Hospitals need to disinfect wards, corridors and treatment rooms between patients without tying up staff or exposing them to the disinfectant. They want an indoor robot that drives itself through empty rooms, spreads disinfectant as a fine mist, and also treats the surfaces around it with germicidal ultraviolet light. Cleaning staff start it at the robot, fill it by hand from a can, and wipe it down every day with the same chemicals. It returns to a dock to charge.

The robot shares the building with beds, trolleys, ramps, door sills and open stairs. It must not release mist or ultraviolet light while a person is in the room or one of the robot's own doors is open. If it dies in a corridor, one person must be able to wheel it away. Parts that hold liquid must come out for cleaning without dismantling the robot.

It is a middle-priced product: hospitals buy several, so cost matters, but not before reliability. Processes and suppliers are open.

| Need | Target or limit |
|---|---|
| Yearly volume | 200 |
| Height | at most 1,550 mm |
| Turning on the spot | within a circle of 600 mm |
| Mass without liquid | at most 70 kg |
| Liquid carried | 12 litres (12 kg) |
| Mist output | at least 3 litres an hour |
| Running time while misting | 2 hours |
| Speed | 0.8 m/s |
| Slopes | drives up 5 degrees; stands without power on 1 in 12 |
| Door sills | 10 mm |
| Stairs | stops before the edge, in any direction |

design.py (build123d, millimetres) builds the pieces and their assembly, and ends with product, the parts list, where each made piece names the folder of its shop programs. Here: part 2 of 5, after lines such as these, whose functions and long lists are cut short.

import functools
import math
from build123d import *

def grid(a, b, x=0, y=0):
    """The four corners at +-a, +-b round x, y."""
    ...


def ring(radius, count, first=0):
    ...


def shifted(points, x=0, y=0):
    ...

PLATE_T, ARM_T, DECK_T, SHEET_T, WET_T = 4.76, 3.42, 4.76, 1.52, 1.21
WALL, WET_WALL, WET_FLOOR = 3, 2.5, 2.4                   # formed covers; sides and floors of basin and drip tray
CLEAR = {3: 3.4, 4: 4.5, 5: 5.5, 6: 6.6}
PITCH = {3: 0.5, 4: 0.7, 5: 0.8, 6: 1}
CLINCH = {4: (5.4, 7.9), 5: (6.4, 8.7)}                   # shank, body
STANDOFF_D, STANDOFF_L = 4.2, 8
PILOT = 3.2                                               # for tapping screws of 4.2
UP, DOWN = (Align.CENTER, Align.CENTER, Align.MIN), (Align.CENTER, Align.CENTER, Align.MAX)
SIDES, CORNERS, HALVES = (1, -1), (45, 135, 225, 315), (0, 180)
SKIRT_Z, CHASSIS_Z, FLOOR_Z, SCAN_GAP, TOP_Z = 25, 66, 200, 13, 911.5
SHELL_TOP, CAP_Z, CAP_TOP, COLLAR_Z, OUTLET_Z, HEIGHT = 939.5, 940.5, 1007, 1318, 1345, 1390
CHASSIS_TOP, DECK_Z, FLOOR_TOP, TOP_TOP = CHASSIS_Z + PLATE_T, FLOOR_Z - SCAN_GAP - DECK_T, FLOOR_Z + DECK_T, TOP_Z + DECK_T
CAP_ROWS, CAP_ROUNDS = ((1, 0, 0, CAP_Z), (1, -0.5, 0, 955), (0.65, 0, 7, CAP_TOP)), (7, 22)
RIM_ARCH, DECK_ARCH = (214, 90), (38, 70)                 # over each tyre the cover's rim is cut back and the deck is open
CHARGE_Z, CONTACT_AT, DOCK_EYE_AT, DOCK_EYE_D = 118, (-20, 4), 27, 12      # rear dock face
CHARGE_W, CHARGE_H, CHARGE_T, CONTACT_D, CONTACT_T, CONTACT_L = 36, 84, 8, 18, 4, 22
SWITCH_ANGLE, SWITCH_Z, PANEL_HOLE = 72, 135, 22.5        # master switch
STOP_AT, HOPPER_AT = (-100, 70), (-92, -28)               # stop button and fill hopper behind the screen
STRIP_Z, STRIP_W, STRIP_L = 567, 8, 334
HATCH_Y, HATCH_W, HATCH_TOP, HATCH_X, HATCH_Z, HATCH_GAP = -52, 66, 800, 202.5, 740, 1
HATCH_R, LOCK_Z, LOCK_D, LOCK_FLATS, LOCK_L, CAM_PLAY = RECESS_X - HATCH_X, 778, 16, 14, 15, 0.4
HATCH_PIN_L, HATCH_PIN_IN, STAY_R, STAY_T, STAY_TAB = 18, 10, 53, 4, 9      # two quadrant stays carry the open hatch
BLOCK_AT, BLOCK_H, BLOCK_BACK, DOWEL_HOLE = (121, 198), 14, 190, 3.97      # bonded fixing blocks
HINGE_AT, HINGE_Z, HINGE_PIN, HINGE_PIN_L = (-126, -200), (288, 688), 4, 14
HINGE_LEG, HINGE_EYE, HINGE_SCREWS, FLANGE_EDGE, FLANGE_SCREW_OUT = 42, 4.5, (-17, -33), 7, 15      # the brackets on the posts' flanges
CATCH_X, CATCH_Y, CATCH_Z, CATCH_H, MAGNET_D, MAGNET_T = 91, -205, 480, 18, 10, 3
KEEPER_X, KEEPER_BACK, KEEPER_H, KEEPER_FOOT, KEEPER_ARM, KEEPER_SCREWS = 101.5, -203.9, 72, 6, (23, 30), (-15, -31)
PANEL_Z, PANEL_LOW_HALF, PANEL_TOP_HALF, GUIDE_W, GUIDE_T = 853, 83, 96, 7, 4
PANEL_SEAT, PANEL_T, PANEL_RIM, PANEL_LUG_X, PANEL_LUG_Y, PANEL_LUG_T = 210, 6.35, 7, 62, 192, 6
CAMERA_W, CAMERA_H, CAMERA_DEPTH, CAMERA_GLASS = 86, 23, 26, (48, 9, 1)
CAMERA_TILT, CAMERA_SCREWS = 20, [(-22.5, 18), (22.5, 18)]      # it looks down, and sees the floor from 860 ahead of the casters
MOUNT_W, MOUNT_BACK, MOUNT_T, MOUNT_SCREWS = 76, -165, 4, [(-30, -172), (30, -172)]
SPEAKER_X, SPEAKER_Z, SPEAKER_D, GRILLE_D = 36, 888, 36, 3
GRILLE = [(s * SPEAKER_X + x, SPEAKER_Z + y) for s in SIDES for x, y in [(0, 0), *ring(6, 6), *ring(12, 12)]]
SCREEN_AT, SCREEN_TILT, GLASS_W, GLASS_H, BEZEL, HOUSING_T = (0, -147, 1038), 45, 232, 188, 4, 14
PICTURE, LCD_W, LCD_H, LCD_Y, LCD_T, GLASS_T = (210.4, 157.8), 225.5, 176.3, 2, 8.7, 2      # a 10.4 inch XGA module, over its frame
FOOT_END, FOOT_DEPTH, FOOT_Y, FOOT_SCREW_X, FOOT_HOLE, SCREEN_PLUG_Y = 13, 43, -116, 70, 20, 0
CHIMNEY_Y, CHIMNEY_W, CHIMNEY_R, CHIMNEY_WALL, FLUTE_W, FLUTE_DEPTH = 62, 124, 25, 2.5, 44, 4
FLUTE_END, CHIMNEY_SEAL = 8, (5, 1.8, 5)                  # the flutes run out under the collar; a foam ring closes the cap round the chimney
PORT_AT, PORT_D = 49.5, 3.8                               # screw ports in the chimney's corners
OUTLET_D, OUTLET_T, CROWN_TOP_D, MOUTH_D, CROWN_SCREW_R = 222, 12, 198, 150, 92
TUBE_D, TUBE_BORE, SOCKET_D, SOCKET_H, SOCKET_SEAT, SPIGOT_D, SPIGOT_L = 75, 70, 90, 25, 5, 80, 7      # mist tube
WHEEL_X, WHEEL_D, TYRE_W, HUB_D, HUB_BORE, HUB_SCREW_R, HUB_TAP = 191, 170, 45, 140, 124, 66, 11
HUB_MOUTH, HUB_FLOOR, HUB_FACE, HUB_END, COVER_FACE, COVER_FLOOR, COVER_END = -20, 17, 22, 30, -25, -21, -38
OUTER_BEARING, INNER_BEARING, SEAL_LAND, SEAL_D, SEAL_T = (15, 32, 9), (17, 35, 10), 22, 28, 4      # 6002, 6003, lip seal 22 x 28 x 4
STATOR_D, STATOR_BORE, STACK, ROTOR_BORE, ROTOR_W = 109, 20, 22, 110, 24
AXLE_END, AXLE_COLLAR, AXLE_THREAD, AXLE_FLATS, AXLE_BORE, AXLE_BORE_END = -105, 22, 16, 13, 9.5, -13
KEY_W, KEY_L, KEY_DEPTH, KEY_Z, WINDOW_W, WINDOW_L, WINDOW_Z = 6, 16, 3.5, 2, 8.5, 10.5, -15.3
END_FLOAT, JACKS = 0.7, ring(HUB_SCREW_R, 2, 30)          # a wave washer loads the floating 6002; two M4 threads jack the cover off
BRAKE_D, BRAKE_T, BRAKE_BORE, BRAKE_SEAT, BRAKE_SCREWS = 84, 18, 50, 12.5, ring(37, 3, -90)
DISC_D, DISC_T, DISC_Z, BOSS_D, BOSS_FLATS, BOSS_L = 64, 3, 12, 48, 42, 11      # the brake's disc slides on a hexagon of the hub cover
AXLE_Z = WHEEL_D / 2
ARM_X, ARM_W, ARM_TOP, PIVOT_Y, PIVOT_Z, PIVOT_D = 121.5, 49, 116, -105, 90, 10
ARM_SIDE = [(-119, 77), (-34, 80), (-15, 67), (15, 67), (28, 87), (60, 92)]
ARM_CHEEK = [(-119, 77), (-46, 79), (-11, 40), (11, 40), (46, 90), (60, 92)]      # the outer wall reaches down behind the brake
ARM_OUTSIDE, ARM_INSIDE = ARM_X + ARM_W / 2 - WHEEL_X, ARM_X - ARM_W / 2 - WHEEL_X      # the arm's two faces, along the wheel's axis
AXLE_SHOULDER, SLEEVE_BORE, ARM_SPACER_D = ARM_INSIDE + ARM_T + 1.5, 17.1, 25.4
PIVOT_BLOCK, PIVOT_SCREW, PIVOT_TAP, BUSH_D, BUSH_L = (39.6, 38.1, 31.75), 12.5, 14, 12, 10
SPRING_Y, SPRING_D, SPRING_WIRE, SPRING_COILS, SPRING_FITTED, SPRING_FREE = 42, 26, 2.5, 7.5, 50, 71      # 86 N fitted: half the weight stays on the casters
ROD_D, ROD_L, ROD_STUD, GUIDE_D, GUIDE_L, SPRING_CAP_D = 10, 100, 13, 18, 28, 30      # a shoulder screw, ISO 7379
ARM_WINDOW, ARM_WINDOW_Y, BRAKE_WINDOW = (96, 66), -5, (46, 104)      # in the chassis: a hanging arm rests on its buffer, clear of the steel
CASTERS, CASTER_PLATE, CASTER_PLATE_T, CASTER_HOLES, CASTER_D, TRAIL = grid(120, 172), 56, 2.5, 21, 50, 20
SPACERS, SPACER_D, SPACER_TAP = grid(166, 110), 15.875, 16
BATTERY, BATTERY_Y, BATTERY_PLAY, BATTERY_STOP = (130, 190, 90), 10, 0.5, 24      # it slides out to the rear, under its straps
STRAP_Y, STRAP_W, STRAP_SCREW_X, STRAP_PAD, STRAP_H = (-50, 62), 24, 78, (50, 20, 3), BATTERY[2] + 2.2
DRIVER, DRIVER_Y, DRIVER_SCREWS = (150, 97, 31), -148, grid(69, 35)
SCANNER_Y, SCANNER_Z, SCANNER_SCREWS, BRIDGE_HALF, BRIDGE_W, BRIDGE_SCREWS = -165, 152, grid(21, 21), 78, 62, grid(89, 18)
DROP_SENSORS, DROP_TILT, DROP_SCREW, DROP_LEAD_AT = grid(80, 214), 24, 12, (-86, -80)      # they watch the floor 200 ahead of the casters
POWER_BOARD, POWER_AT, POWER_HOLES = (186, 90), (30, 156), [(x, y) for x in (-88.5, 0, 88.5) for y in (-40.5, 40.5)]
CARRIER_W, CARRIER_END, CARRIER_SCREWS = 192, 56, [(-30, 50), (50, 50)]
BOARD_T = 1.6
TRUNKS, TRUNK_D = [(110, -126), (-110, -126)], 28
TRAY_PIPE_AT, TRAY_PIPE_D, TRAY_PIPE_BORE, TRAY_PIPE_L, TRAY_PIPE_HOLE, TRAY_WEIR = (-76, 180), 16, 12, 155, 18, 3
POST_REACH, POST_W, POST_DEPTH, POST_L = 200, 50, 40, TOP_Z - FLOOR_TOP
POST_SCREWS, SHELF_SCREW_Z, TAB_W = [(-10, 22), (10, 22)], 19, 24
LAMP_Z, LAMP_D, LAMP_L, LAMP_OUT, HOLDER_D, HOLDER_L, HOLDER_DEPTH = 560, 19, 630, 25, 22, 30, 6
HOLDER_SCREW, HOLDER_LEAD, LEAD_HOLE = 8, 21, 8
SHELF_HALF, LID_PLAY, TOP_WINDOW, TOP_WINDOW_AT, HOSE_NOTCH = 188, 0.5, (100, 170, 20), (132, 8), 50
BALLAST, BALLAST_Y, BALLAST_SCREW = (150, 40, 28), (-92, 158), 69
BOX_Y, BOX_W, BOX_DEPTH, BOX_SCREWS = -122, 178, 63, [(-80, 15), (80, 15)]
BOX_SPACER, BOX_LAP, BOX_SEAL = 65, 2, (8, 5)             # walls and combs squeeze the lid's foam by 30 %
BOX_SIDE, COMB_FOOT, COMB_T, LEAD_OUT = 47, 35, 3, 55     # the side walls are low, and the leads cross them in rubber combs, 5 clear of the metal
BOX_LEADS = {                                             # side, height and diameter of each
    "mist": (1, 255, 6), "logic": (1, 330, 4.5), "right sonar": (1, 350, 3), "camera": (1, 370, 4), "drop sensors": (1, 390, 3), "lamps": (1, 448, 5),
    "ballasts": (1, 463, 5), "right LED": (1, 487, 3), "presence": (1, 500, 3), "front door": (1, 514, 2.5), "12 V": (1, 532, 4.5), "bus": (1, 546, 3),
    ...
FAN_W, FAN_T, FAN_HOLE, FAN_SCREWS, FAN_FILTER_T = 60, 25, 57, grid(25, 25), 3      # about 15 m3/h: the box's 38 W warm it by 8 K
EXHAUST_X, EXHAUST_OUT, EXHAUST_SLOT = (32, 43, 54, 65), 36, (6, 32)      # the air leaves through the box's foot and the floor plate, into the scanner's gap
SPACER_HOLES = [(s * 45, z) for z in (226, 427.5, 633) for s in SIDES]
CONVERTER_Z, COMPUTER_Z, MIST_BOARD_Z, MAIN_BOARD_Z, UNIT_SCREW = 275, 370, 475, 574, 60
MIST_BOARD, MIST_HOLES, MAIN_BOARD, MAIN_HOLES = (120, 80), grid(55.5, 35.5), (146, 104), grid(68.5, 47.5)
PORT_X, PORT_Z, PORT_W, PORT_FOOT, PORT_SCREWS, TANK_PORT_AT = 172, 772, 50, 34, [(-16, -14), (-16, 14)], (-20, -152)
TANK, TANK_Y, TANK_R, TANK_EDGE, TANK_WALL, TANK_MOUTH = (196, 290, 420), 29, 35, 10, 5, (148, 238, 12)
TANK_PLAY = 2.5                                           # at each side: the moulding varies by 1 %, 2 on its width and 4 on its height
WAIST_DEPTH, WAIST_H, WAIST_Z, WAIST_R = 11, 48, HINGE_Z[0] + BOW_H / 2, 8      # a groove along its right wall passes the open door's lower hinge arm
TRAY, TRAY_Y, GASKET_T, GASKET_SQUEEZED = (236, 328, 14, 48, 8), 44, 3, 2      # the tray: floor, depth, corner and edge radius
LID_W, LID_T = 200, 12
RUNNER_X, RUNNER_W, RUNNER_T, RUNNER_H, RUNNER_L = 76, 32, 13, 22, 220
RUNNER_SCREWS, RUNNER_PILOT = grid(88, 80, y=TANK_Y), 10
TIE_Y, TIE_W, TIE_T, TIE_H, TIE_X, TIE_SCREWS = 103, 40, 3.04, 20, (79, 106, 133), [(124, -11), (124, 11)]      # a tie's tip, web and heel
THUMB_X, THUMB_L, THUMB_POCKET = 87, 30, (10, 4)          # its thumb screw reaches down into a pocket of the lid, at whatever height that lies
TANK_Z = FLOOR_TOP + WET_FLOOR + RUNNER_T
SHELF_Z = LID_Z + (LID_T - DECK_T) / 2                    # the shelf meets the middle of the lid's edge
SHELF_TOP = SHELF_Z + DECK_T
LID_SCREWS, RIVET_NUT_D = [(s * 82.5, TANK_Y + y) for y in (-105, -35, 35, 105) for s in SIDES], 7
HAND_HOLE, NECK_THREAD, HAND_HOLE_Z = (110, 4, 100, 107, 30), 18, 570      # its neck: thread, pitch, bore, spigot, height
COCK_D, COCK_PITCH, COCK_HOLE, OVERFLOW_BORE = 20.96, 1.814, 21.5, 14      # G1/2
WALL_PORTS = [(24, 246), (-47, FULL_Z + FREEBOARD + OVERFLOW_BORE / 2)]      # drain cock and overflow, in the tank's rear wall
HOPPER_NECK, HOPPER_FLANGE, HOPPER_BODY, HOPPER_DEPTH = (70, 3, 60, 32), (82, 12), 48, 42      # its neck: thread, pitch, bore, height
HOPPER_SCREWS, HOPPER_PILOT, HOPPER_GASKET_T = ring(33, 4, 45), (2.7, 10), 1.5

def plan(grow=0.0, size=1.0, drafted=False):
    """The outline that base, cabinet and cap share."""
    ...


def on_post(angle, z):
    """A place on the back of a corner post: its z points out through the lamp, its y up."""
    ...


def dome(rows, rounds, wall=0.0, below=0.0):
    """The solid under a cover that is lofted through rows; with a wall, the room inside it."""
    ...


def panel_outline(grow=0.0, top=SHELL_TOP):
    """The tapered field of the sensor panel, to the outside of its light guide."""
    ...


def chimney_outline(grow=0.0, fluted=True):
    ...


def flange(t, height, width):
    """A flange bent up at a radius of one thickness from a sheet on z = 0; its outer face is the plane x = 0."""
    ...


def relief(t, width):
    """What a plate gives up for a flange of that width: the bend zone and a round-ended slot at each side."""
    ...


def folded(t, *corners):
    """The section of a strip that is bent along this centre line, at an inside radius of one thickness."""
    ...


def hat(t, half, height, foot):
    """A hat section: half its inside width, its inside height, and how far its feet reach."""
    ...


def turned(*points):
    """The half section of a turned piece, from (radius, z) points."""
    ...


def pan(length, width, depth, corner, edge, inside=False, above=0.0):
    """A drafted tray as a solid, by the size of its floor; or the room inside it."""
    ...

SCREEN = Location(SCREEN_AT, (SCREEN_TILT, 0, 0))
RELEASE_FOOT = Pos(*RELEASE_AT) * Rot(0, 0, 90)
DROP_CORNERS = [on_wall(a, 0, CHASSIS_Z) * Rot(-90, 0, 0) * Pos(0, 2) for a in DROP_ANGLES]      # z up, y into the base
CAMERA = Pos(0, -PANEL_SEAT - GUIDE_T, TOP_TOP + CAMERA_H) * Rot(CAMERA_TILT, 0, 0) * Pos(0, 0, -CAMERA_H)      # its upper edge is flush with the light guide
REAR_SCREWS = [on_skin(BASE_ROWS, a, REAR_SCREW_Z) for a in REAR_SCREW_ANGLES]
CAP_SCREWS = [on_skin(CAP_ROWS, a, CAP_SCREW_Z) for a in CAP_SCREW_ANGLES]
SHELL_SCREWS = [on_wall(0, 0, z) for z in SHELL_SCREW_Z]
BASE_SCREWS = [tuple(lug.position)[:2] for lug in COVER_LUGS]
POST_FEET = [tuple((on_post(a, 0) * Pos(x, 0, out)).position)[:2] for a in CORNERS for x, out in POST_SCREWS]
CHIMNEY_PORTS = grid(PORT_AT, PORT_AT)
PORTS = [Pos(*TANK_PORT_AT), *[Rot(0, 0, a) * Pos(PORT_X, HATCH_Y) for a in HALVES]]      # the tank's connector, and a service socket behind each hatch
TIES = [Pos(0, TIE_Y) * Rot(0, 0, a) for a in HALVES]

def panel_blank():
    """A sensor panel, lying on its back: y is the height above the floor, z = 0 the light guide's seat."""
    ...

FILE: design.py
def camera_window():
    with BuildSketch() as window, Locations((0, TOP_TOP - 0.4)):
        RectangleRounded(CAMERA_W + 0.8, 34, 2.9, align=(Align.CENTER, Align.MIN))
    return window.sketch


def make_camera_mount():
    """A wedge on the top plate that tilts the camera toward the floor"""
    toe, heel = ((CAMERA * Pos(0, y)).position for y in (0.5, CAMERA_DEPTH))
    with BuildPart() as mount:
        with BuildSketch(Plane.YZ):
            Polygon((toe.Y, 0), (MOUNT_BACK, 0), (MOUNT_BACK, MOUNT_T), (heel.Y + 2, MOUNT_T), (heel.Y, heel.Z - TOP_TOP), (toe.Y, toe.Z - TOP_TOP), align=None)
        extrude(amount=MOUNT_W / 2, both=True)
        fillet(mount.edges().group_by(Axis.Y)[-1].filter_by(Axis.Z), 5)
        with Locations(*MOUNT_SCREWS):
            Hole(CLEAR[4] / 2, MOUNT_T)
        with Locations(*[Pos(0, 0, -TOP_TOP) * CAMERA * Pos(x, y, -MOUNT_T) for x, y in CAMERA_SCREWS]):
            Hole(CLEAR[3] / 2, MOUNT_T)
            Cylinder(3.3, 8, align=DOWN, mode=Mode.SUBTRACT)
    return mount.part


def make_sensor_panel():
    with BuildPart() as panel:
        add(panel_blank())
        extrude(camera_window(), PANEL_T, both=True, mode=Mode.SUBTRACT)
    return panel.part


def make_speaker_panel():
    with BuildPart() as panel:
        add(panel_blank())
        with Locations(*GRILLE):
            Hole(GRILLE_D / 2, PANEL_T)
    return panel.part


def make_light_guide():
    with BuildPart() as guide:
        extrude(panel_outline(), GUIDE_T, dir=(0, 0, 1))
        extrude(panel_outline(-GUIDE_W, CAP_TOP), GUIDE_T, dir=(0, 0, 1), mode=Mode.SUBTRACT)
    return guide.part


def make_light_strip():
    with BuildPart() as strip:
        with BuildSketch():
            SlotOverall(STRIP_L - 0.4, STRIP_W - 0.4, rotation=90)
        extrude(amount=WALL)
    return strip.part


def make_hatch():
    """Built about its hinge, which runs along y. When it lies open, the tabs of its two stays bear on the frame's top bar."""
    bar = HATCH_R - 2 * WALL
    with BuildPart() as hatch:
        with BuildSketch(Plane.YZ.offset(HATCH_R)) as face:
            Rectangle(HATCH_W, HATCH_TOP - HATCH_Z, align=(Align.CENTER, Align.MIN))
            fillet(face.vertices().group_by(Axis.Y)[-1], 2.5)
        extrude(amount=-WALL)
        Cylinder(HATCH_R, HATCH_W, rotation=(90, 0, 0))
        with BuildSketch(*[Plane.XZ.offset(s * (HATCH_W - STAY_T) / 2) for s in SIDES]):
            Circle(STAY_R)
            with Locations((0, -HATCH_R)):
                Rectangle(STAY_R + STAY_TAB, HATCH_R + bar, align=(Align.MAX, Align.MIN))
            Polygon((0, -HATCH_R), (HATCH_R, 0), (HATCH_R, STAY_R), (-2 * STAY_R, STAY_R), (-2 * STAY_R, -HATCH_R), align=None, mode=Mode.INTERSECT)
        extrude(amount=STAY_T / 2, both=True)
        with Locations(*[Pos(0, s * HATCH_W / 2) * Rot(-s * 90, 0, 0) for s in SIDES]):
            Hole(1.15, HATCH_PIN_IN + 1)
        with BuildSketch(Plane.YZ.offset(HATCH_R)), Locations((0, LOCK_Z - HATCH_Z)):
            Circle(LOCK_D / 2 + 0.15)
            Rectangle(LOCK_FLATS + 0.3, 2 * LOCK_D, mode=Mode.INTERSECT)
        extrude(amount=-WALL, mode=Mode.SUBTRACT)
    return hatch.part


def make_hatch_frame():
    """Bonded behind the hatch's opening: two hinge lugs, and the striker that the hatch and its cam close on."""
    back, half, top = HATCH_R - WALL, HATCH_W / 2 + 0.4, HATCH_TOP - HATCH_Z
    with BuildPart() as frame:
        with BuildSketch(Plane.YZ.offset(back)):
            with Locations((0, -14)):
                Rectangle(2 * half + 15, top + 24, align=(Align.CENTER, Align.MIN))
            with Locations((0, -7.5)):
                Rectangle(2 * half, top + 2.5, align=(Align.CENTER, Align.MIN), mode=Mode.SUBTRACT)
        extrude(amount=-WALL)
        with Locations(*[(back, s * (half + 3.75), 0) for s in SIDES]):
            Box(7, 7.5, 10, align=(Align.MAX, Align.CENTER, Align.CENTER))
        with Locations((back, 0, top - 5)):
            Box(LOCK_L - WALL - CAM_PLAY, 30, 8, align=(Align.MAX, Align.CENTER, Align.MIN))
        chamfer(frame.edges().group_by(Axis.X)[0], 1)             # leads the cam on
        Cylinder(1.05, 2 * HATCH_W, rotation=(90, 0, 0), mode=Mode.SUBTRACT)
    return frame.part


def make_lock_cam():
    with BuildPart() as cam:
        with BuildSketch():
            with Locations((0, 8.5)):
                SlotOverall(31, 14, rotation=90)
            Rectangle(6.2, 6.2, mode=Mode.SUBTRACT)
        extrude(amount=SHEET_T)
    return cam.part


CAP_HOLES = {PANEL_HOLE: [STOP_AT], FOOT_HOLE: [(0, FOOT_Y)], CLEAR[4]: [(s * FOOT_SCREW_X, FOOT_Y) for s in SIDES],
             4: shifted(HOPPER_SCREWS, *HOPPER_AT)}


def make_cap():
    with BuildPart() as cap:
        add(dome(CAP_ROWS, CAP_ROUNDS))
        add(dome(CAP_ROWS, CAP_ROUNDS, WALL, 5), mode=Mode.SUBTRACT)
        extrude(Pos(0, CHIMNEY_Y, CAP_TOP) * chimney_outline(0.8), 10, both=True, mode=Mode.SUBTRACT)
        for diameter, places in ((HOPPER_BODY + 1, [HOPPER_AT]), *CAP_HOLES.items()):
            with Locations(*[(x, y, CAP_TOP) for x, y in places]):
                Hole(diameter / 2, 6)
        with Locations(*CAP_SCREWS):
            Hole(CLEAR[3] / 2, 5)
    return cap.part


def make_screen_housing():
    """Built in the screen's plane. Its foot is shaped to the cap and stands on the cap's flat top."""
    level = SCREEN.inverse()
    with BuildPart() as housing:
        with BuildSketch():
            RectangleRounded(GLASS_W + 2 * BEZEL, GLASS_H + 2 * BEZEL, 8 + BEZEL)
        extrude(amount=-HOUSING_T)
        fillet(housing.edges().group_by(Axis.Z)[0], 3)
        chamfer(housing.edges().group_by(Axis.Z)[-1], 1)
        with BuildSketch(Plane.XY.offset(1 - HOUSING_T)), Locations((0, (FOOT_END + 2 - GLASS_H / 2) / 2)):
            RectangleRounded(GLASS_W, FOOT_END - 2 + GLASS_H / 2, 8)
        extrude(amount=-FOOT_DEPTH)
        add(level * Pos(0, -0.8, 0) * dome(CAP_ROWS, CAP_ROUNDS, 0, 40), mode=Mode.SUBTRACT)
        with BuildSketch():
            RectangleRounded(GLASS_W + 0.6, GLASS_H + 0.6, 8.3)
        extrude(amount=-GLASS_T, mode=Mode.SUBTRACT)
        with BuildSketch(), Locations((0, LCD_Y)):
            RectangleRounded(LCD_W + 1.2, LCD_H + 1.2, 1)
        extrude(amount=-GLASS_T - LCD_T - 0.6, mode=Mode.SUBTRACT)
        with BuildSketch(), Locations((0, SCREEN_PLUG_Y)):    # cable way
            SlotOverall(44, 16)
        extrude(amount=-HOUSING_T - FOOT_DEPTH, mode=Mode.SUBTRACT)
        with Locations(*[level * Pos(s * FOOT_SCREW_X, FOOT_Y, CAP_TOP) for s in SIDES]):
            Hole(PILOT / 2, 14)
    return housing.part


def chimney_section():
    with BuildSketch() as section:
        add(chimney_outline())
        add(chimney_outline(-CHIMNEY_WALL), mode=Mode.SUBTRACT)
        with PolarLocations(PORT_AT * math.sqrt(2), 4, 45):
            Circle(PORT_D / 2 + CHIMNEY_WALL)
            Rectangle(5.5, PORT_D + 2 * CHIMNEY_WALL - 0.4, align=(Align.MIN, Align.CENTER))
            Circle(PORT_D / 2, mode=Mode.SUBTRACT)
            Polygon((0, 0), (-6, 3.4), (-6, -3.4), align=None, mode=Mode.SUBTRACT)
        fillet(section.face().inner_wires()[0].vertices().group_by(lambda v: round(math.hypot(v.X, v.Y), 1))[-1], 1)
    return section.sketch


def make_chimney():
    with BuildPart() as chimney:
        extrude(chimney_section(), COLLAR_Z - TOP_TOP, dir=(0, 0, 1))
    return chimney.part


def make_flute_end():
    """Bonded under the collar; it runs a flute out to the chimney's face."""
    with BuildPart() as end:
        with BuildSketch():
            with Locations((CHIMNEY_W / 2, 0)):
                Rectangle(FLUTE_DEPTH, FLUTE_W - 2, align=(Align.MAX, Align.CENTER))
            add(chimney_outline(0.2), mode=Mode.SUBTRACT)
        extrude(amount=-FLUTE_END)
        split(bisect_by=Plane((CHIMNEY_W / 2 - FLUTE_DEPTH + 1.2, 0, -FLUTE_END), z_dir=(-1, 0, 1)))
    return end.part


def make_chimney_seal():
    width, squeeze, thickness = CHIMNEY_SEAL
    with BuildPart() as seal:
        extrude(chimney_outline(width, fluted=False), thickness, dir=(0, 0, 1))
        extrude(chimney_outline(-squeeze), thickness, dir=(0, 0, 1), mode=Mode.SUBTRACT)
    return seal.part


def make_chimney_collar():
    with BuildPart() as collar:
        extrude(chimney_outline(1, fluted=False), OUTLET_Z - COLLAR_Z, dir=(0, 0, 1))
        with BuildSketch():
            Rectangle(CHIMNEY_W - 12, 76)
            Rectangle(76, CHIMNEY_W - 12)
            Circle(SOCKET_D / 2 + 15)
        extrude(amount=OUTLET_Z - COLLAR_Z, mode=Mode.SUBTRACT)
        with Locations(*CHIMNEY_PORTS):
            Hole(CLEAR[5] / 2)
    return collar.part


def outlet_base_section():
    r, bore = OUTLET_D / 2, SPIGOT_D / 2
    return turned((bore + 0.5, 0), (r - 6, 0), (r, 6), (r, OUTLET_T - 1), (r - 1, OUTLET_T), (bore + 0.5, OUTLET_T), (bore, OUTLET_T - 0.5), (bore, 0.5))


def make_outlet_base():
    with BuildPart() as base:
        revolve(Plane.XZ * outlet_base_section(), Axis.Z)
        with Locations(*[(x, y, OUTLET_T) for x, y in CHIMNEY_PORTS]):
            CounterBoreHole(CLEAR[5] / 2, 5.5, 5)
        with Locations(Rot(180, 0, 0)), Locations(*ring(CROWN_SCREW_R, 4)):
            CounterBoreHole(CLEAR[4] / 2, 5, 4)
    return base.part


def outlet_crown_section():
    r, top, spigot = OUTLET_D / 2, HEIGHT - OUTLET_Z - OUTLET_T, SPIGOT_D / 2 - 0.15
    with BuildSketch() as section:
        add(turned((TUBE_BORE / 2, -4), (spigot - 0.5, -4), (spigot, -3.5), (spigot, 0), (r - 1, 0), (r, 1), (r, 8), (CROWN_TOP_D / 2, top - 6),
                   (MOUTH_D / 2 + 5, top), (MOUTH_D / 2, top), (TUBE_BORE / 2, 3)))
        fillet(section.vertices().filter_by(lambda v: v.X > CROWN_TOP_D / 2 - 1 and v.Y > 2), 8)
    return section.sketch


def make_outlet_crown():
    with BuildPart() as crown:
        revolve(Plane.XZ * outlet_crown_section(), Axis.Z)
        with Locations(*ring(CROWN_SCREW_R, 4)):
            Cylinder(PILOT / 2, 15, align=UP, mode=Mode.SUBTRACT)
    return crown.part


def make_charge_block():
    with BuildPart() as block:
        with BuildSketch():
            SlotOverall(CHARGE_H, CHARGE_W, rotation=90)
        extrude(amount=CHARGE_T)
        chamfer(block.edges().group_by(Axis.Z)[-1], 2)
        with Locations(*[(0, y, CHARGE_T) for y in CONTACT_AT]):
            CounterBoreHole(CLEAR[6] / 2, CONTACT_D / 2 + 0.3, 2)
        with Locations((0, DOCK_EYE_AT)):
            Hole(DOCK_EYE_D / 2 + 0.1)
    return block.part


def charge_contact_section():
    r = CONTACT_D / 2
    return turned((0, -CONTACT_L), (2.3, -CONTACT_L), (3, 0.7 - CONTACT_L), (3, 0), (r, 0), (r, CONTACT_T - 1), (r - 1, CONTACT_T), (0, CONTACT_T))


def make_charge_contact():
    with BuildPart() as contact:
        revolve(Plane.XZ * charge_contact_section(), Axis.Z)
    return contact.part


# ================================================================ Base

CASTER_SCREWS = [p for x, y in CASTERS for p in grid(CASTER_HOLES, CASTER_HOLES, x, y)]
PIVOT_SCREWS = grid(ARM_X, PIVOT_SCREW, y=PIVOT_Y)
STRAP_SCREWS = [(s * STRAP_SCREW_X, y) for y in STRAP_Y for s in SIDES]
BLOCKS = grid(*BLOCK_AT)
DROP_SCREWS = ([(x + s * DROP_SCREW, y) for x, y in DROP_SENSORS for s in SIDES]
               + [tuple((corner * Pos(s * DROP_SCREW, 0)).position)[:2] for corner in DROP_CORNERS for s in SIDES])
RELEASE_SCREWS = [tuple((RELEASE_FOOT * Pos(x, y)).position)[:2] for x, y in PORT_SCREWS]
CHASSIS_THREADS = {5: CASTER_SCREWS, 3: DROP_SCREWS,
                   4: BASE_SCREWS + STRAP_SCREWS + RELEASE_SCREWS + shifted(CARRIER_SCREWS, *POWER_AT) + shifted(DRIVER_SCREWS, y=DRIVER_Y)
                   + shifted(BRIDGE_SCREWS, y=SCANNER_Y)}
ROD_HOLE = 8.2                                            # close round the M8 stud, so that the rod's shoulder has a seat


def cover_tab(screw, level, width, land, gap, thread):
    """The tab that a plate at that level holds behind a cover's screw."""
    inside = Pos(0, 0, -level) * screw * Pos(0, 0, -WALL - gap)
    out = Plane(screw).z_dir
    height = max(inside.position.Z, PLATE_T - inside.position.Z) + land
    return Pos(inside.position.X, inside.position.Y) * Rot(0, 0, math.degrees(math.atan2(out.Y, out.X))), width, height, inside, thread


CHASSIS_TABS = [cover_tab(screw, CHASSIS_Z, 18, 8, 0.7, 4) for screw in REAR_SCREWS]


def make_chassis():
    """Its four tabs are bent down, out of the battery's way."""
    with BuildPart() as chassis:
        with BuildSketch():
            add(plan(9))
            for side in SIDES:
                with Locations((side * (WHEEL_X + 16), 0)):
                    RectangleRounded(100, WHEEL_D + 12, 8, mode=Mode.SUBTRACT)
                with Locations((side * ARM_X, ARM_WINDOW_Y)):
                    RectangleRounded(*ARM_WINDOW, 8, mode=Mode.SUBTRACT)
                with Locations((side * (ARM_X + 42), 0)):
                    RectangleRounded(*BRAKE_WINDOW, 8, mode=Mode.SUBTRACT)
            for place, width, *_ in CHASSIS_TABS:
                add(place * relief(PLATE_T, width), mode=Mode.SUBTRACT)
            for diameter, places in ((CLEAR[6], SPACERS + PIVOT_SCREWS), (ROD_HOLE, [(s * ARM_X, SPRING_Y) for s in SIDES]),
                                     (TRAY_PIPE_HOLE, [TRAY_PIPE_AT]), (LEAD_HOLE, [DROP_LEAD_AT]), *CHASSIS_THREADS.items()):
                with Locations(*places):
                    Circle(diameter / 2, mode=Mode.SUBTRACT)
        extrude(amount=PLATE_T)
        for place, width, height, screw_place, thread in CHASSIS_TABS:
            add(place * Pos(0, 0, PLATE_T) * Rot(180, 0, 0) * flange(PLATE_T, height, width))
            with Locations(screw_place):
                Hole(thread / 2, PLATE_T + 1)
    return chassis.part


def make_base_deck():
    with BuildPart() as deck:
        with BuildSketch():
            add(plan(-3))
            with Locations(*[(s * (WHEEL_X - 1), 0) for s in SIDES]):
                RectangleRounded(*DECK_ARCH, 6, mode=Mode.SUBTRACT)
            for diameter, places in ((CLEAR[6], SPACERS), (54, [(0, SCANNER_Y)]), (TRUNK_D, TRUNKS), (TRAY_PIPE_HOLE, [TRAY_PIPE_AT])):
                with Locations(*places):
                    Circle(diameter / 2, mode=Mode.SUBTRACT)
        extrude(amount=DECK_T)
    return deck.part


def rod_section(diameter, length, bore=0.0):
    """A length of bar with broken edges."""
    r = diameter / 2
    return turned((bore / 2, 0), (r - 0.5, 0), (r, 0.5), (r, length - 0.5), (r - 0.5, length), (bore / 2, length))


def drilled_depth(thread, depth):
    """A blind tapped hole is drilled four pitches deeper than its thread."""
    return depth + 4 * PITCH[thread]


def tapped_rod(diameter, length, thread, depth):
    with BuildPart() as rod:
        revolve(Plane.XZ * rod_section(diameter, length), Axis.Z)
        with Locations(Pos(0, 0, length), Rot(180, 0, 0)):
            Hole(thread / 2, depth)
            Hole((thread - PITCH[thread]) / 2, drilled_depth(thread, depth))
    return rod.part


def make_deck_spacer():
    return tapped_rod(SPACER_D, DECK_Z - CHASSIS_TOP, 6, SPACER_TAP)


def gap_spacer_section():
    return rod_section(SPACER_D, SCAN_GAP, CLEAR[6])


def make_gap_spacer():
    with BuildPart() as spacer:
        revolve(Plane.XZ * gap_spacer_section(), Axis.Z)
    return spacer.part


def make_battery_tray():
    front = -BATTERY[1] / 2 - BATTERY_PLAY - SHEET_T / 2
    with BuildPart() as tray:
        extrude(Plane.YZ * folded(SHEET_T, (front, BATTERY_STOP), (front, SHEET_T / 2), (BATTERY[1] / 2 - 2, SHEET_T / 2)), BATTERY[0] / 2, both=True)
        with BuildSketch(), Locations(*[(0, y - BATTERY_Y) for y in STRAP_Y]):
            RectangleRounded(2 * STRAP_SCREW_X + 16, STRAP_W, 3)
        extrude(amount=SHEET_T)
        with Locations(*shifted(STRAP_SCREWS, y=-BATTERY_Y)):
            Hole(CLEAR[4] / 2, 5)
    return tray.part


def make_battery_strap():
    with BuildPart() as strap:
        extrude(Plane.XZ * hat(SHEET_T, BATTERY[0] / 2 + BATTERY_PLAY, STRAP_H, STRAP_SCREW_X + 8), STRAP_W / 2, both=True)
        with Locations(*[(s * STRAP_SCREW_X, 0) for s in SIDES]):
            Hole(CLEAR[4] / 2, 5)
    return strap.part


def foam_strip(width, length, thickness):
    with BuildPart() as strip:
        with BuildSketch():
            RectangleRounded(width, length, 3)
        extrude(amount=thickness)
    return strip.part


def make_strap_pad():
    """Faced with slick tape: the pack slides out under it, by its loop, with about 50 N."""
    return foam_strip(*STRAP_PAD)


def make_board_carrier():
    """Carries the power board, and its flange is the battery's rear stop. Two screws free both."""
    front = BATTERY_Y + BATTERY[1] / 2 + BATTERY_PLAY + SHEET_T / 2 - POWER_AT[1]
    with BuildPart() as carrier:
        extrude(Plane.YZ * folded(SHEET_T, (front, BATTERY_STOP), (front, SHEET_T / 2), (CARRIER_END, SHEET_T / 2)), CARRIER_W / 2, both=True)
        fillet(carrier.edges().group_by(Axis.Y)[-1].filter_by(Axis.Z), 8)
        with BuildSketch():
            with Locations(*POWER_HOLES):
                Circle(STANDOFF_D / 2)
            with Locations(*CARRIER_SCREWS):                        # slots set the stop against the pack
                SlotCenterToCenter(3, CLEAR[4], rotation=90)
            with Locations(*[(x, y) for x, y in shifted(CASTER_SCREWS, -POWER_AT[0], -POWER_AT[1]) if max(abs(x) / CARRIER_W, abs(y) / POWER_BOARD[1]) < 0.5]):
                Circle(4.5)                                         # room for the tips of two caster screws
        extrude(amount=SHEET_T, mode=Mode.SUBTRACT)
    return carrier.part


def make_scanner_bridge():
    with BuildPart() as bridge:
        extrude(Plane.XZ * hat(SHEET_T, BRIDGE_HALF, SCANNER_Z - CHASSIS_TOP - SHEET_T, BRIDGE_HALF + 18), BRIDGE_W / 2, both=True)
        with Locations(*BRIDGE_SCREWS):
            Hole(CLEAR[4] / 2, 5)
        with Locations(*SCANNER_SCREWS):
            Hole(CLEAR[3] / 2, SCANNER_Z)
    return bridge.part


def circuit_board(size, holes):
    with BuildPart() as board:
        with BuildSketch():
            RectangleRounded(*size, 3)
            with Locations(*holes):
                Circle(1.6, mode=Mode.SUBTRACT)
        extrude(amount=BOARD_T)
    return board.part


def make_power_board():
    return circuit_board(POWER_BOARD, POWER_HOLES)


def make_mist_board():
    return circuit_board(MIST_BOARD, MIST_HOLES)


# ================================================================ Suspension and drive wheels

def arm_wall(edge):
    with BuildSketch() as wall:
        Polygon(*edge, (edge[-1][0], ARM_TOP + 1), (edge[0][0], ARM_TOP + 1), align=None)
        fillet(wall.vertices().filter_by(lambda v: v.Y < ARM_TOP), 6)
        with Locations((PIVOT_Y, PIVOT_Z)):
            Circle(PIVOT_D / 2, mode=Mode.SUBTRACT)
    return wall.sketch


def make_right_arm():
    """A channel, open below. The axle's nut clamps both walls on a spacer, and its flats key it in the inner one; the outer one carries the brake."""
    x = ARM_W / 2 - ARM_T / 2
    with BuildPart() as arm:
        extrude(Plane.XZ * folded(ARM_T, (-x, 30), (-x, ARM_TOP - ARM_T / 2), (x, ARM_TOP - ARM_T / 2), (x, 30)), 130, both=True)
        for side, edge in zip(SIDES, (ARM_CHEEK, ARM_SIDE)):
            with BuildSketch(Plane.YZ):
                Rectangle(300, 300)
                add(arm_wall(edge), mode=Mode.SUBTRACT)
            extrude(amount=side * ARM_W, mode=Mode.SUBTRACT)
        with BuildSketch(Plane.YZ), Locations((0, AXLE_Z)):
            Circle(INNER_BEARING[0] / 2 + 0.15)
            with Locations(*BRAKE_SCREWS):
                Circle(2)
        extrude(amount=ARM_W, mode=Mode.SUBTRACT)
        with BuildSketch(Plane.YZ), Locations((0, AXLE_Z)):
            Circle(AXLE_THREAD / 2 + 0.15)
            Rectangle(AXLE_FLATS + 0.3, 20, mode=Mode.INTERSECT)
        extrude(amount=-ARM_W, mode=Mode.SUBTRACT)
        with BuildSketch(Plane.XY.offset(ARM_TOP)), Locations((0, SPRING_Y)):
            SlotOverall(ROD_D + 9, ROD_D + 1.5, rotation=90)
        extrude(amount=-ARM_T, mode=Mode.SUBTRACT)
    return arm.part


def make_left_arm():
    with BuildPart() as arm:
        add(mirror(make_right_arm(), Plane.YZ, mode=Mode.PRIVATE))
    return arm.part


def make_pivot_block():
    with BuildPart() as block:
        Box(*PIVOT_BLOCK, align=UP)
        with Locations(*[Pos(s * PIVOT_BLOCK[0] / 2, 0, PIVOT_Z - CHASSIS_TOP) * Rot(0, s * 90, 0) for s in SIDES]):
            CounterSinkHole(BUSH_D / 2, BUSH_D / 2 + 0.5, PIVOT_BLOCK[0], 90)
        with Locations(*[Pos(0, s * PIVOT_SCREW) * Rot(180, 0, 0) for s in SIDES]):
            Hole(3, PIVOT_TAP)
            Hole((6 - PITCH[6]) / 2, drilled_depth(6, PIVOT_TAP))
    return block.part


def pivot_pin_section():
    r, groove = PIVOT_D / 2 - 0.025, -ARM_W - 0.3                  # the groove takes an E-clip DIN 6799 8
    return turned((0, groove - 4), (r - 0.7, groove - 4), (r, groove - 3.3), (r, groove - 1.1), (4, groove - 1.1), (4, groove), (r, groove),
                  (r, 0), (7.5, 0), (7.5, 2), (7, 2.5), (0, 2.5))


def make_pivot_pin():
    with BuildPart() as pin:
        revolve(Plane.XZ * pivot_pin_section(), Axis.Z)
    return pin.part


def spring_cap_section():
    bore, guide, r, top = ROD_D / 2 + 0.1, GUIDE_D / 2, SPRING_CAP_D / 2, CHASSIS_TOP + ROD_L - ARM_TOP - SPRING_FITTED
    return turned((bore, -GUIDE_L), (guide - 0.5, -GUIDE_L), (guide, 0.5 - GUIDE_L), (guide, 0), (r, 0), (r, top - 0.5), (r - 0.5, top), (bore, top))


def make_spring_cap():
    with BuildPart() as cap:
        revolve(Plane.XZ * spring_cap_section(), Axis.Z)
    return cap.part


def sleeve(bore, outside, length):
    with BuildPart() as tube:
        with BuildSketch():
            Circle(outside / 2)
            Circle(bore / 2, mode=Mode.SUBTRACT)
        extrude(amount=length)
    return tube.part


def make_suspension_spring():
    return sleeve(SPRING_D - 2 * SPRING_WIRE, SPRING_D, SPRING_FITTED)


def axle_section():
    """The wheel turns round it, so the outer rings are tight and the inner ones slide (g6): the nut clamps the 6003, and the 6002 floats."""
    outer, inner, seat, thread = OUTER_BEARING[0] / 2 - 0.006, INNER_BEARING[0] / 2 - 0.006, STATOR_BORE / 2 + 0.005, AXLE_THREAD / 2
    tip, shank, shoulder = HUB_FLOOR + OUTER_BEARING[2], INNER_BEARING[0] / 2 - 0.03, HUB_FLOOR - END_FLOAT
    return turned((AXLE_BORE / 2, AXLE_END), (thread - 1, AXLE_END), (thread, AXLE_END + 1), (thread, AXLE_SHOULDER), (shank, AXLE_SHOULDER),
                  (shank, COVER_FLOOR - INNER_BEARING[2]), (inner, COVER_FLOOR - INNER_BEARING[2]), (inner, COVER_FLOOR),
                  (AXLE_COLLAR / 2, COVER_FLOOR), (AXLE_COLLAR / 2, -STACK / 2), (seat, -STACK / 2), (seat, shoulder - 0.5), (seat - 0.5, shoulder),
                  (outer, shoulder), (outer, tip - 0.7), (outer - 0.7, tip), (0, tip), (0, AXLE_BORE_END + 0.3 * AXLE_BORE), (AXLE_BORE / 2, AXLE_BORE_END))


def seal_sleeve_section():
    """Between the cover bearing's inner ring and the arm; the lip seal runs on it."""
    return rod_section(SEAL_LAND - 0.05, COVER_FLOOR - INNER_BEARING[2] - ARM_OUTSIDE, SLEEVE_BORE)


def make_seal_sleeve():
    with BuildPart() as part:
        revolve(Plane.XZ * seal_sleeve_section(), Axis.Z)
    return part.part


def arm_spacer_section():
    return rod_section(ARM_SPACER_D, ARM_W - 2 * ARM_T - 0.06, SLEEVE_BORE)


def make_arm_spacer():
    with BuildPart() as spacer:
        revolve(Plane.XZ * arm_spacer_section(), Axis.Z)
    return spacer.part


def axle_slots():
    """The window that the motor's leads enter by, and the stator's keyway."""
    with BuildSketch() as window, Locations((WINDOW_Z, 0)):
        RectangleRounded(WINDOW_L, WINDOW_W, 2.5)
    with BuildSketch() as keyway, Locations((KEY_Z, 0)):
        SlotOverall(KEY_L, KEY_W - 0.02)  # DIN 6885 keyway, P9
    return window.sketch, keyway.sketch


def make_axle():
    window, keyway = axle_slots()
    with BuildPart() as axle:
        revolve(Plane.XZ * axle_section(), Axis.Z)
        with Locations(*[(0, s * (AXLE_FLATS / 2 + 2), AXLE_SHOULDER) for s in SIDES]):
            Box(20, 4, 20, align=DOWN, mode=Mode.SUBTRACT)
        extrude(Plane((1, 0, 0), x_dir=(0, 0, 1), z_dir=(1, 0, 0)) * window, 15, mode=Mode.SUBTRACT)
        extrude(Plane((KEY_DEPTH - STATOR_BORE / 2, 0, 0), x_dir=(0, 0, 1), z_dir=(-1, 0, 0)) * keyway, 10, mode=Mode.SUBTRACT)
    return axle.part


def hub_section():
    r, bore, seat, floor = HUB_D / 2, HUB_BORE / 2, OUTER_BEARING[1] / 2 - 0.01, HUB_FLOOR + OUTER_BEARING[2]
    return turned((bore + 0.5, HUB_MOUTH), (r, HUB_MOUTH), (r, HUB_FACE - 1), (r - 1, HUB_FACE), (27, HUB_FACE), (21, HUB_END), (0, HUB_END),
                  (0, floor + 1), (seat - 2.5, floor + 1), (seat - 2.5, floor), (seat, floor), (seat, HUB_FLOOR + 0.5), (seat + 0.5, HUB_FLOOR),
                  (bore - 4, HUB_FLOOR), (bore - 4, ROTOR_W / 2), (bore, ROTOR_W / 2), (bore, HUB_MOUTH + 0.5))


def make_hub():
    with BuildPart() as hub:
        revolve(Plane.XZ * hub_section(), Axis.Z)
        with Locations(*[Pos(x, y, HUB_MOUTH) * Rot(180, 0, 0) for x, y in ring(HUB_SCREW_R, 6)]):
            Hole(2, HUB_TAP)
            Hole((4 - PITCH[4]) / 2, drilled_depth(4, HUB_TAP))
    return hub.part

def hub_cover_section():
    r, spigot, seat, floor = HUB_D / 2 - 0.1, HUB_BORE / 2 - 0.05, INNER_BEARING[1] / 2 - 0.01, COVER_FLOOR - INNER_BEARING[2]
    return turned((SEAL_D / 2 + 0.5, COVER_END), (BOSS_FLATS / 2 - 0.5, COVER_END), (BOSS_D / 2, COVER_END + 2), (BOSS_D / 2, COVER_FACE),
                  (r - 0.5, COVER_FACE), (r, COVER_FACE + 0.5), (r, HUB_MOUTH),
                  (spigot, HUB_MOUTH), (spigot, HUB_MOUTH + 2.5), (spigot - 0.5, HUB_MOUTH + 3), (spigot - 4, HUB_MOUTH + 3), (spigot - 4, COVER_FLOOR),
                  (seat + 0.5, COVER_FLOOR), (seat, COVER_FLOOR - 0.5), (seat, floor), (SEAL_D / 2, floor), (SEAL_D / 2, COVER_END + 0.5))


def boss_hexagon(play=0.0):
    with BuildSketch() as hexagon:
        RegularPolygon(BOSS_FLATS / 2 + play, 6, major_radius=False)
    return hexagon.sketch


def make_hub_cover():
    with BuildPart() as cover:
        revolve(Plane.XZ * hub_cover_section(), Axis.Z)
        with BuildSketch(Plane.XY.offset(COVER_END)):
            Circle(BOSS_D)
            add(boss_hexagon(), mode=Mode.SUBTRACT)
        extrude(amount=BOSS_L, mode=Mode.SUBTRACT)
        for diameter, places in ((CLEAR[4], ring(HUB_SCREW_R, 6)), (4, JACKS)):
            with Locations(*places):
                Hole(diameter / 2, 50)
    return cover.part


# ================================================================ Cabinet frame

def plate_with_tabs(outline, tabs, holes):
    """A steel plate with tabs bent up. A tab is (place, width, height, the place of its screw, the thread)."""
    with BuildPart() as plate:
        with BuildSketch():
            add(outline)
            for place, width, *_ in tabs:
                add(place * relief(DECK_T, width), mode=Mode.SUBTRACT)
            for diameter, places in holes:
                with Locations(*places):
                    Circle(diameter / 2, mode=Mode.SUBTRACT)
        extrude(amount=DECK_T)
        for place, width, height, screw_place, thread in tabs:
            add(place * flange(DECK_T, height, width))
            with Locations(screw_place):
                Hole(thread / 2, DECK_T + 1)
    return plate.part


FLOOR_TABS = [cover_tab(Rot(0, 0, a) * SHELL_SCREWS[0], FLOOR_Z, TAB_W, 13, 0.05, 4) for a in HALVES]
TOP_TABS = ([cover_tab(Rot(0, 0, a) * SHELL_SCREWS[1], TOP_Z, TAB_W, 12, 0.05, 4) for a in HALVES]
            + [cover_tab(screw, TOP_Z, 12, 5.5, 0.45, 3) for screw in CAP_SCREWS])
SHELF_TABS = [(Rot(0, 0, a) * Pos(POST_REACH, 0), 40, SHELF_SCREW_Z + 9, on_post(a, SHELF_SCREW_Z), 4) for a in CORNERS]
BOX_FEET = [(x, BOX_Y - out) for x, out in BOX_SCREWS]
PORT_FEET = [tuple((port * Pos(x, y)).position)[:2] for port in PORTS for x, y in PORT_SCREWS]
TIE_FEET = [tuple((tie * Pos(x, y)).position)[:2] for tie in TIES for x, y in TIE_SCREWS]
BALLAST_FEET = [(s * BALLAST_SCREW, y) for y in BALLAST_Y for s in SIDES]
PANEL_FEET = grid(PANEL_LUG_X, PANEL_LUG_Y)
SHELF_THREADS = {4: PORT_FEET + BOX_FEET, 5: TIE_FEET}
TOP_THREADS = BLOCKS + PANEL_FEET + BALLAST_FEET + MOUNT_SCREWS


def make_floor_plate():
    """Two windows lie under the board box's air slots."""
    with BuildSketch() as outline:
        add(plan(-WALL - 1.5, drafted=True))
        with Locations(*[(s * (EXHAUST_X[0] + EXHAUST_X[-1]) / 2, BOX_Y - EXHAUST_OUT) for s in SIDES]):
            RectangleRounded(EXHAUST_X[-1] - EXHAUST_X[0] + EXHAUST_SLOT[0] + 2, EXHAUST_SLOT[1] + 2, 4, mode=Mode.SUBTRACT)
    return plate_with_tabs(outline.sketch, FLOOR_TABS, (
        (CLEAR[6], SPACERS), (CLEAR[5], POST_FEET), (TRUNK_D, TRUNKS), (TRAY_PIPE_HOLE, [TRAY_PIPE_AT]), (CLEAR[4], RUNNER_SCREWS),
        (4, BOX_FEET), (DOWEL_HOLE, BLOCKS)))


def make_shelf():
    """Open to the rear; its edges guide the tank's lid."""
    with BuildSketch() as outline:
        Rectangle(2 * SHELF_HALF, 2 * SHELF_HALF)
        Rectangle(2 * POST_REACH - 4, 2 * POST_REACH - 4, rotation=45, mode=Mode.INTERSECT)
        fillet(outline.vertices().filter_by(lambda v: v.Y < SHELF_HALF - 1), 10)
        with Locations((0, TANK_Y - TANK[1] / 2 - LID_PLAY)):
            RectangleRounded(LID_W + 2 * LID_PLAY, 2 * TANK[1], TANK_R + LID_PLAY, align=(Align.CENTER, Align.MIN), mode=Mode.SUBTRACT)
        fillet(outline.vertices().group_by(Axis.Y)[-1], 5)
    return plate_with_tabs(outline.sketch, SHELF_TABS, ((TRUNK_D, TRUNKS), *SHELF_THREADS.items()))


def make_top_plate():
    with BuildSketch() as outline:
        add(plan(-WALL - 1.5, drafted=True))
        with Locations(*[(0, s * (PANEL_SEAT + 4)) for s in SIDES]):
            RectangleRounded(2 * PANEL_TOP_HALF + 18, 16, 3, mode=Mode.SUBTRACT)
        with Locations(*[(s * TOP_WINDOW_AT[0], TOP_WINDOW_AT[1]) for s in SIDES]):
            RectangleRounded(*TOP_WINDOW, mode=Mode.SUBTRACT)
        with Locations(HOPPER_AT):                                  # the fill hose's way
            Circle(HOSE_NOTCH / 2, mode=Mode.SUBTRACT)
    return plate_with_tabs(outline.sketch, TOP_TABS, (
        (CLEAR[5], POST_FEET + shifted(CHIMNEY_PORTS, y=CHIMNEY_Y)), (TUBE_D + 3, [(0, CHIMNEY_Y)]), (TRUNK_D, TRUNKS), (4, TOP_THREADS)))


POST_MID = FLOOR_TOP + POST_L / 2
FLANGE_HOLES = {1: [z + drop for z in HINGE_Z for drop in HINGE_SCREWS], -1: [CATCH_Z + drop for drop in KEEPER_SCREWS]}
HOLDER_Z = (LAMP_Z - LAMP_L / 2 + HOLDER_DEPTH - HOLDER_L, LAMP_Z + LAMP_L / 2 - HOLDER_DEPTH + HOLDER_L)      # their outer ends


def make_corner_post():
    """A folded channel that carries the top plate and is the lamp's reflector. One flange takes a door's hinges, or the other its keeper."""
    t = SHEET_T
    with BuildPart() as post:
        with BuildSketch():
            Rectangle(POST_W - 4 * t, POST_L - 4 * t)
            for diameter, z in ((CLEAR[4], SHELF_Z + SHELF_SCREW_Z), (CLEAR[4], HOLDER_Z[1] - HOLDER_SCREW), (LEAD_HOLE, HOLDER_Z[1] - HOLDER_LEAD)):
                with Locations((0, z - POST_MID)):
                    Circle(diameter / 2, mode=Mode.SUBTRACT)
            with Locations((0, HOLDER_Z[0] + HOLDER_SCREW - POST_MID)):      # the cup is set to the lamp's length
                SlotCenterToCenter(4, CLEAR[4], rotation=90, mode=Mode.SUBTRACT)
        extrude(amount=t)
        for a in HALVES:
            add(Rot(0, 0, a) * Pos(POST_W / 2, 0) * flange(t, POST_DEPTH, POST_L - 4 * t))
            add(Rot(0, 0, a + 90) * Pos(POST_L / 2, 0) * flange(t, POST_DEPTH, POST_W - 4 * t))
            with Locations(*[Rot(0, 0, a) * Pos(x, POST_L / 2, out) * Rot(90, 0, 0) for x, out in POST_SCREWS]):
                Hole(CLINCH[5][0] / 2, 3)
        with Locations(*[Pos(s * POST_W / 2, z - POST_MID, FLANGE_SCREW_OUT) * Rot(0, 90, 0) for s, heights in FLANGE_HOLES.items() for z in heights]):
            Hole(CLINCH[4][0] / 2, 3)
    return post.part


BOX_H = SHELF_Z - FLOOR_TOP
BOX_MID = FLOOR_TOP + BOX_H / 2
BOARD_HOLES = shifted(MIST_HOLES, y=MIST_BOARD_Z) + shifted(MAIN_HOLES, y=MAIN_BOARD_Z)
UNIT_HOLES = [(s * UNIT_SCREW, z) for z in (CONVERTER_Z, COMPUTER_Z) for s in SIDES]


def make_board_box():
    t = SHEET_T
    with BuildPart() as box:
        with BuildSketch():
            Rectangle(BOX_W - 4 * t, BOX_H - 4 * t)
            for diameter, places in ((STANDOFF_D, BOARD_HOLES), (CLINCH[4][0], UNIT_HOLES + SPACER_HOLES)):
                with Locations(*shifted(places, y=-BOX_MID)):
                    Circle(diameter / 2, mode=Mode.SUBTRACT)
        extrude(amount=t)
        for a in HALVES:
            add(Rot(0, 0, a) * Pos(BOX_W / 2, 0) * flange(t, BOX_SIDE, BOX_H - 4 * t))
            add(Rot(0, 0, a + 90) * Pos(BOX_H / 2, 0) * flange(t, BOX_DEPTH, BOX_W - 4 * t))
            with Locations(*[Rot(0, 0, a) * Pos(x, BOX_H / 2, out) * Rot(90, 0, 0) for x, out in BOX_SCREWS]):
                Hole(CLEAR[4] / 2, 3)
        with Locations(*[Pos(x, BOX_H / 2, BOX_Y - y) * Rot(90, 0, 0) for x, y in PORT_FEET[:2]]):      # room for the tips of the port bracket's screws
            Hole(CLEAR[5] / 2, 3)
        with BuildSketch(Plane.XZ.offset(BOX_H / 2)), Locations(*[(s * x, EXHAUST_OUT) for s in SIDES for x in EXHAUST_X]):
            SlotOverall(*EXHAUST_SLOT[::-1], rotation=90)
        extrude(amount=-t, mode=Mode.SUBTRACT)
    return box.part


def cable_comb(side):
    """Rubber, bonded inside a side wall: x is the distance from the box's back. Each lead is pressed through a slit into its own hole."""
    with BuildPart() as comb:
        with BuildSketch():
            with Locations((COMB_FOOT, 0)):
                Rectangle(BOX_DEPTH - COMB_FOOT, BOX_H - 4 * SHEET_T, align=(Align.MIN, Align.CENTER))
            for _, z, d in (lead for lead in BOX_LEADS.values() if lead[0] == side):
                with Locations((LEAD_OUT, z - BOX_MID)):
                    Circle(d / 2, mode=Mode.SUBTRACT)
                    Rectangle(BOX_DEPTH, 1, align=(Align.MIN, Align.CENTER), mode=Mode.SUBTRACT)
        extrude(amount=COMB_T)
    return comb.part


def make_right_cable_comb():
    return cable_comb(1)


def make_left_cable_comb():
    return cable_comb(-1)


def make_box_lid():
    """Its fan blows onto the main board's heat sink, and on down past computer and converter."""
    with BuildPart() as lid:
        with BuildSketch():
            RectangleRounded(BOX_W + 2 * BOX_LAP, BOX_H - 1, 3)
            with Locations(*shifted(SPACER_HOLES, y=-BOX_MID)):
                Circle(CLEAR[4] / 2, mode=Mode.SUBTRACT)
            with Locations((0, MAIN_BOARD_Z - BOX_MID)):
                Circle(FAN_HOLE / 2, mode=Mode.SUBTRACT)
                with Locations(*FAN_SCREWS):
                    Circle(CLEAR[4] / 2, mode=Mode.SUBTRACT)
        extrude(amount=SHEET_T)
    return lid.part


def panel_bracket(height):
    """A steel angle that holds a 22 mm panel fitting at that height."""
    t = ARM_T
    with BuildPart() as bracket:
        extrude(Plane.XZ * folded(t, (-PORT_FOOT, t / 2), (t / 2, t / 2), (t / 2, height + 20)), PORT_W / 2, both=True)
        fillet(bracket.edges().group_by(Axis.Z)[-1].filter_by(Axis.X), 10)
        with Locations(*PORT_SCREWS):
            Hole(CLEAR[4] / 2, t + 1)
        with Locations(Pos(0, 0, height) * Rot(0, 90, 0)):
            Hole(PANEL_HOLE / 2, t + 1)
    return bracket.part


def make_port_bracket():
    return panel_bracket(PORT_Z - SHELF_TOP)


def make_release_bracket():
    return panel_bracket(SWITCH_Z - CHASSIS_TOP)


# ================================================================ Tank and mist unit

TRAY_HOLES = {TRAY_PIPE_D: [TRAY_PIPE_AT], CLEAR[4]: RUNNER_SCREWS}


def make_drip_tray():
    """Wider than tank and lid, and long enough to lie under service cap, cock and overflow."""
    with BuildPart() as tray:
        add(pan(*TRAY))
        add(pan(*TRAY, inside=True, above=2), mode=Mode.SUBTRACT)
        for diameter, places in TRAY_HOLES.items():
            with Locations(*shifted(places, y=-TRAY_Y)):
                Hole(diameter / 2, 5)
    return tray.part


def make_tray_pipe():
    """Stands proud of the tray's floor, so that drips and splashes stay in the tray. It takes an overfill past the boards and out under the chassis."""
    return sleeve(TRAY_PIPE_BORE, TRAY_PIPE_D, TRAY_PIPE_L)


def runner_outline():
    lip, back = TANK[0] / 2 + TANK_PLAY, RUNNER_X + RUNNER_W
    return [(RUNNER_X, 0), (back, 0), (back, RUNNER_H), (lip, RUNNER_H), (lip, RUNNER_T), (RUNNER_X, RUNNER_T)]


def make_tank_runner():
    """Lifts the tank over the tray's rim. It is welded in all round, which seals its screws."""
    with BuildPart() as runner:
        with BuildSketch(Plane.XZ):
            Polygon(*runner_outline(), align=None)
        extrude(amount=RUNNER_L / 2, both=True)
        with Locations(*shifted(RUNNER_SCREWS[2:], y=-TANK_Y)):
            Cylinder(PILOT / 2, RUNNER_PILOT, align=UP, mode=Mode.SUBTRACT)
    return runner.part


def make_tank_tie():
    """Stands on the shelf and reaches over the lid; its thumb screw holds the tank down and in."""
    t, (tip, web, heel) = TIE_T, TIE_X
    with BuildPart() as tie:
        extrude(Plane.XZ * folded(t, (heel, t / 2), (web, t / 2), (web, TIE_H + t / 2), (tip, TIE_H + t / 2)), TIE_W / 2, both=True)
        fillet(tie.edges().group_by(Axis.X)[0].filter_by(Axis.Z), 8)
        fillet(tie.edges().group_by(Axis.X)[-1].filter_by(Axis.Z), 4)
        with Locations(*TIE_SCREWS):
            Hole(CLEAR[5] / 2, t)
        with Locations((THUMB_X, 0, TIE_H)):
            Hole(3, t)
    return tie.part


def tank_body(wall=0.0):
    floor, half, run = TANK[0] / 2 - WAIST_DEPTH - wall, WAIST_H / 2 + wall * math.tan(math.radians(22.5)), 2 * WAIST_DEPTH + wall
    with BuildPart() as body:
        with BuildSketch(Plane.XY.offset(wall)):
            RectangleRounded(TANK[0] - 2 * wall, TANK[1] - 2 * wall, TANK_R - wall)
        extrude(amount=TANK[2] - 2 * wall)
        fillet(body.edges().filter_by(Plane.XY), TANK_EDGE - wall)
        with BuildSketch(Plane.XZ) as waist:
            with Locations((floor, WAIST_Z - TANK_Z)):
                Polygon((0, -half), (run, -half - run), (run, half + run), (0, half), align=None)
            fillet(waist.vertices().group_by(Axis.X)[0], WAIST_R + wall)
        extrude(amount=TANK[1], both=True, mode=Mode.SUBTRACT)
        fillet(body.edges(Select.NEW), WAIST_R - wall)
    return body.part


def tank_mouth():
    with BuildSketch() as mouth:
        RectangleRounded(*TANK_MOUTH)
    return mouth.sketch


def hand_hole():
    """In the rear wall, above the basin's rim: the discs are cleaned and changed through it."""
    with BuildSketch(Plane.XZ.offset(-TANK[1] / 2)) as opening, Locations((0, HAND_HOLE_Z - TANK_Z)):
        Circle(HAND_HOLE[3] / 2)
    return opening.sketch


def make_tank():
    """Natural, translucent HDPE. 12 litres stand well below the overflow; the room above holds the basin and its fountains."""
    with BuildPart() as tank:
        add(tank_body())
        add(tank_body(TANK_WALL), mode=Mode.SUBTRACT)
        extrude(Pos(0, 0, TANK[2]) * tank_mouth(), 10, both=True, mode=Mode.SUBTRACT)
        with Locations(*[(x, y - TANK_Y, TANK[2]) for x, y in LID_SCREWS]):
            Hole(RIVET_NUT_D / 2, 8)
        with Locations(*[Pos(x, TANK[1] / 2, z - TANK_Z) * Rot(-90, 0, 0) for x, z in WALL_PORTS]):
            Hole(COCK_HOLE / 2, 8)
        extrude(hand_hole(), 10, both=True, mode=Mode.SUBTRACT)
    return tank.part
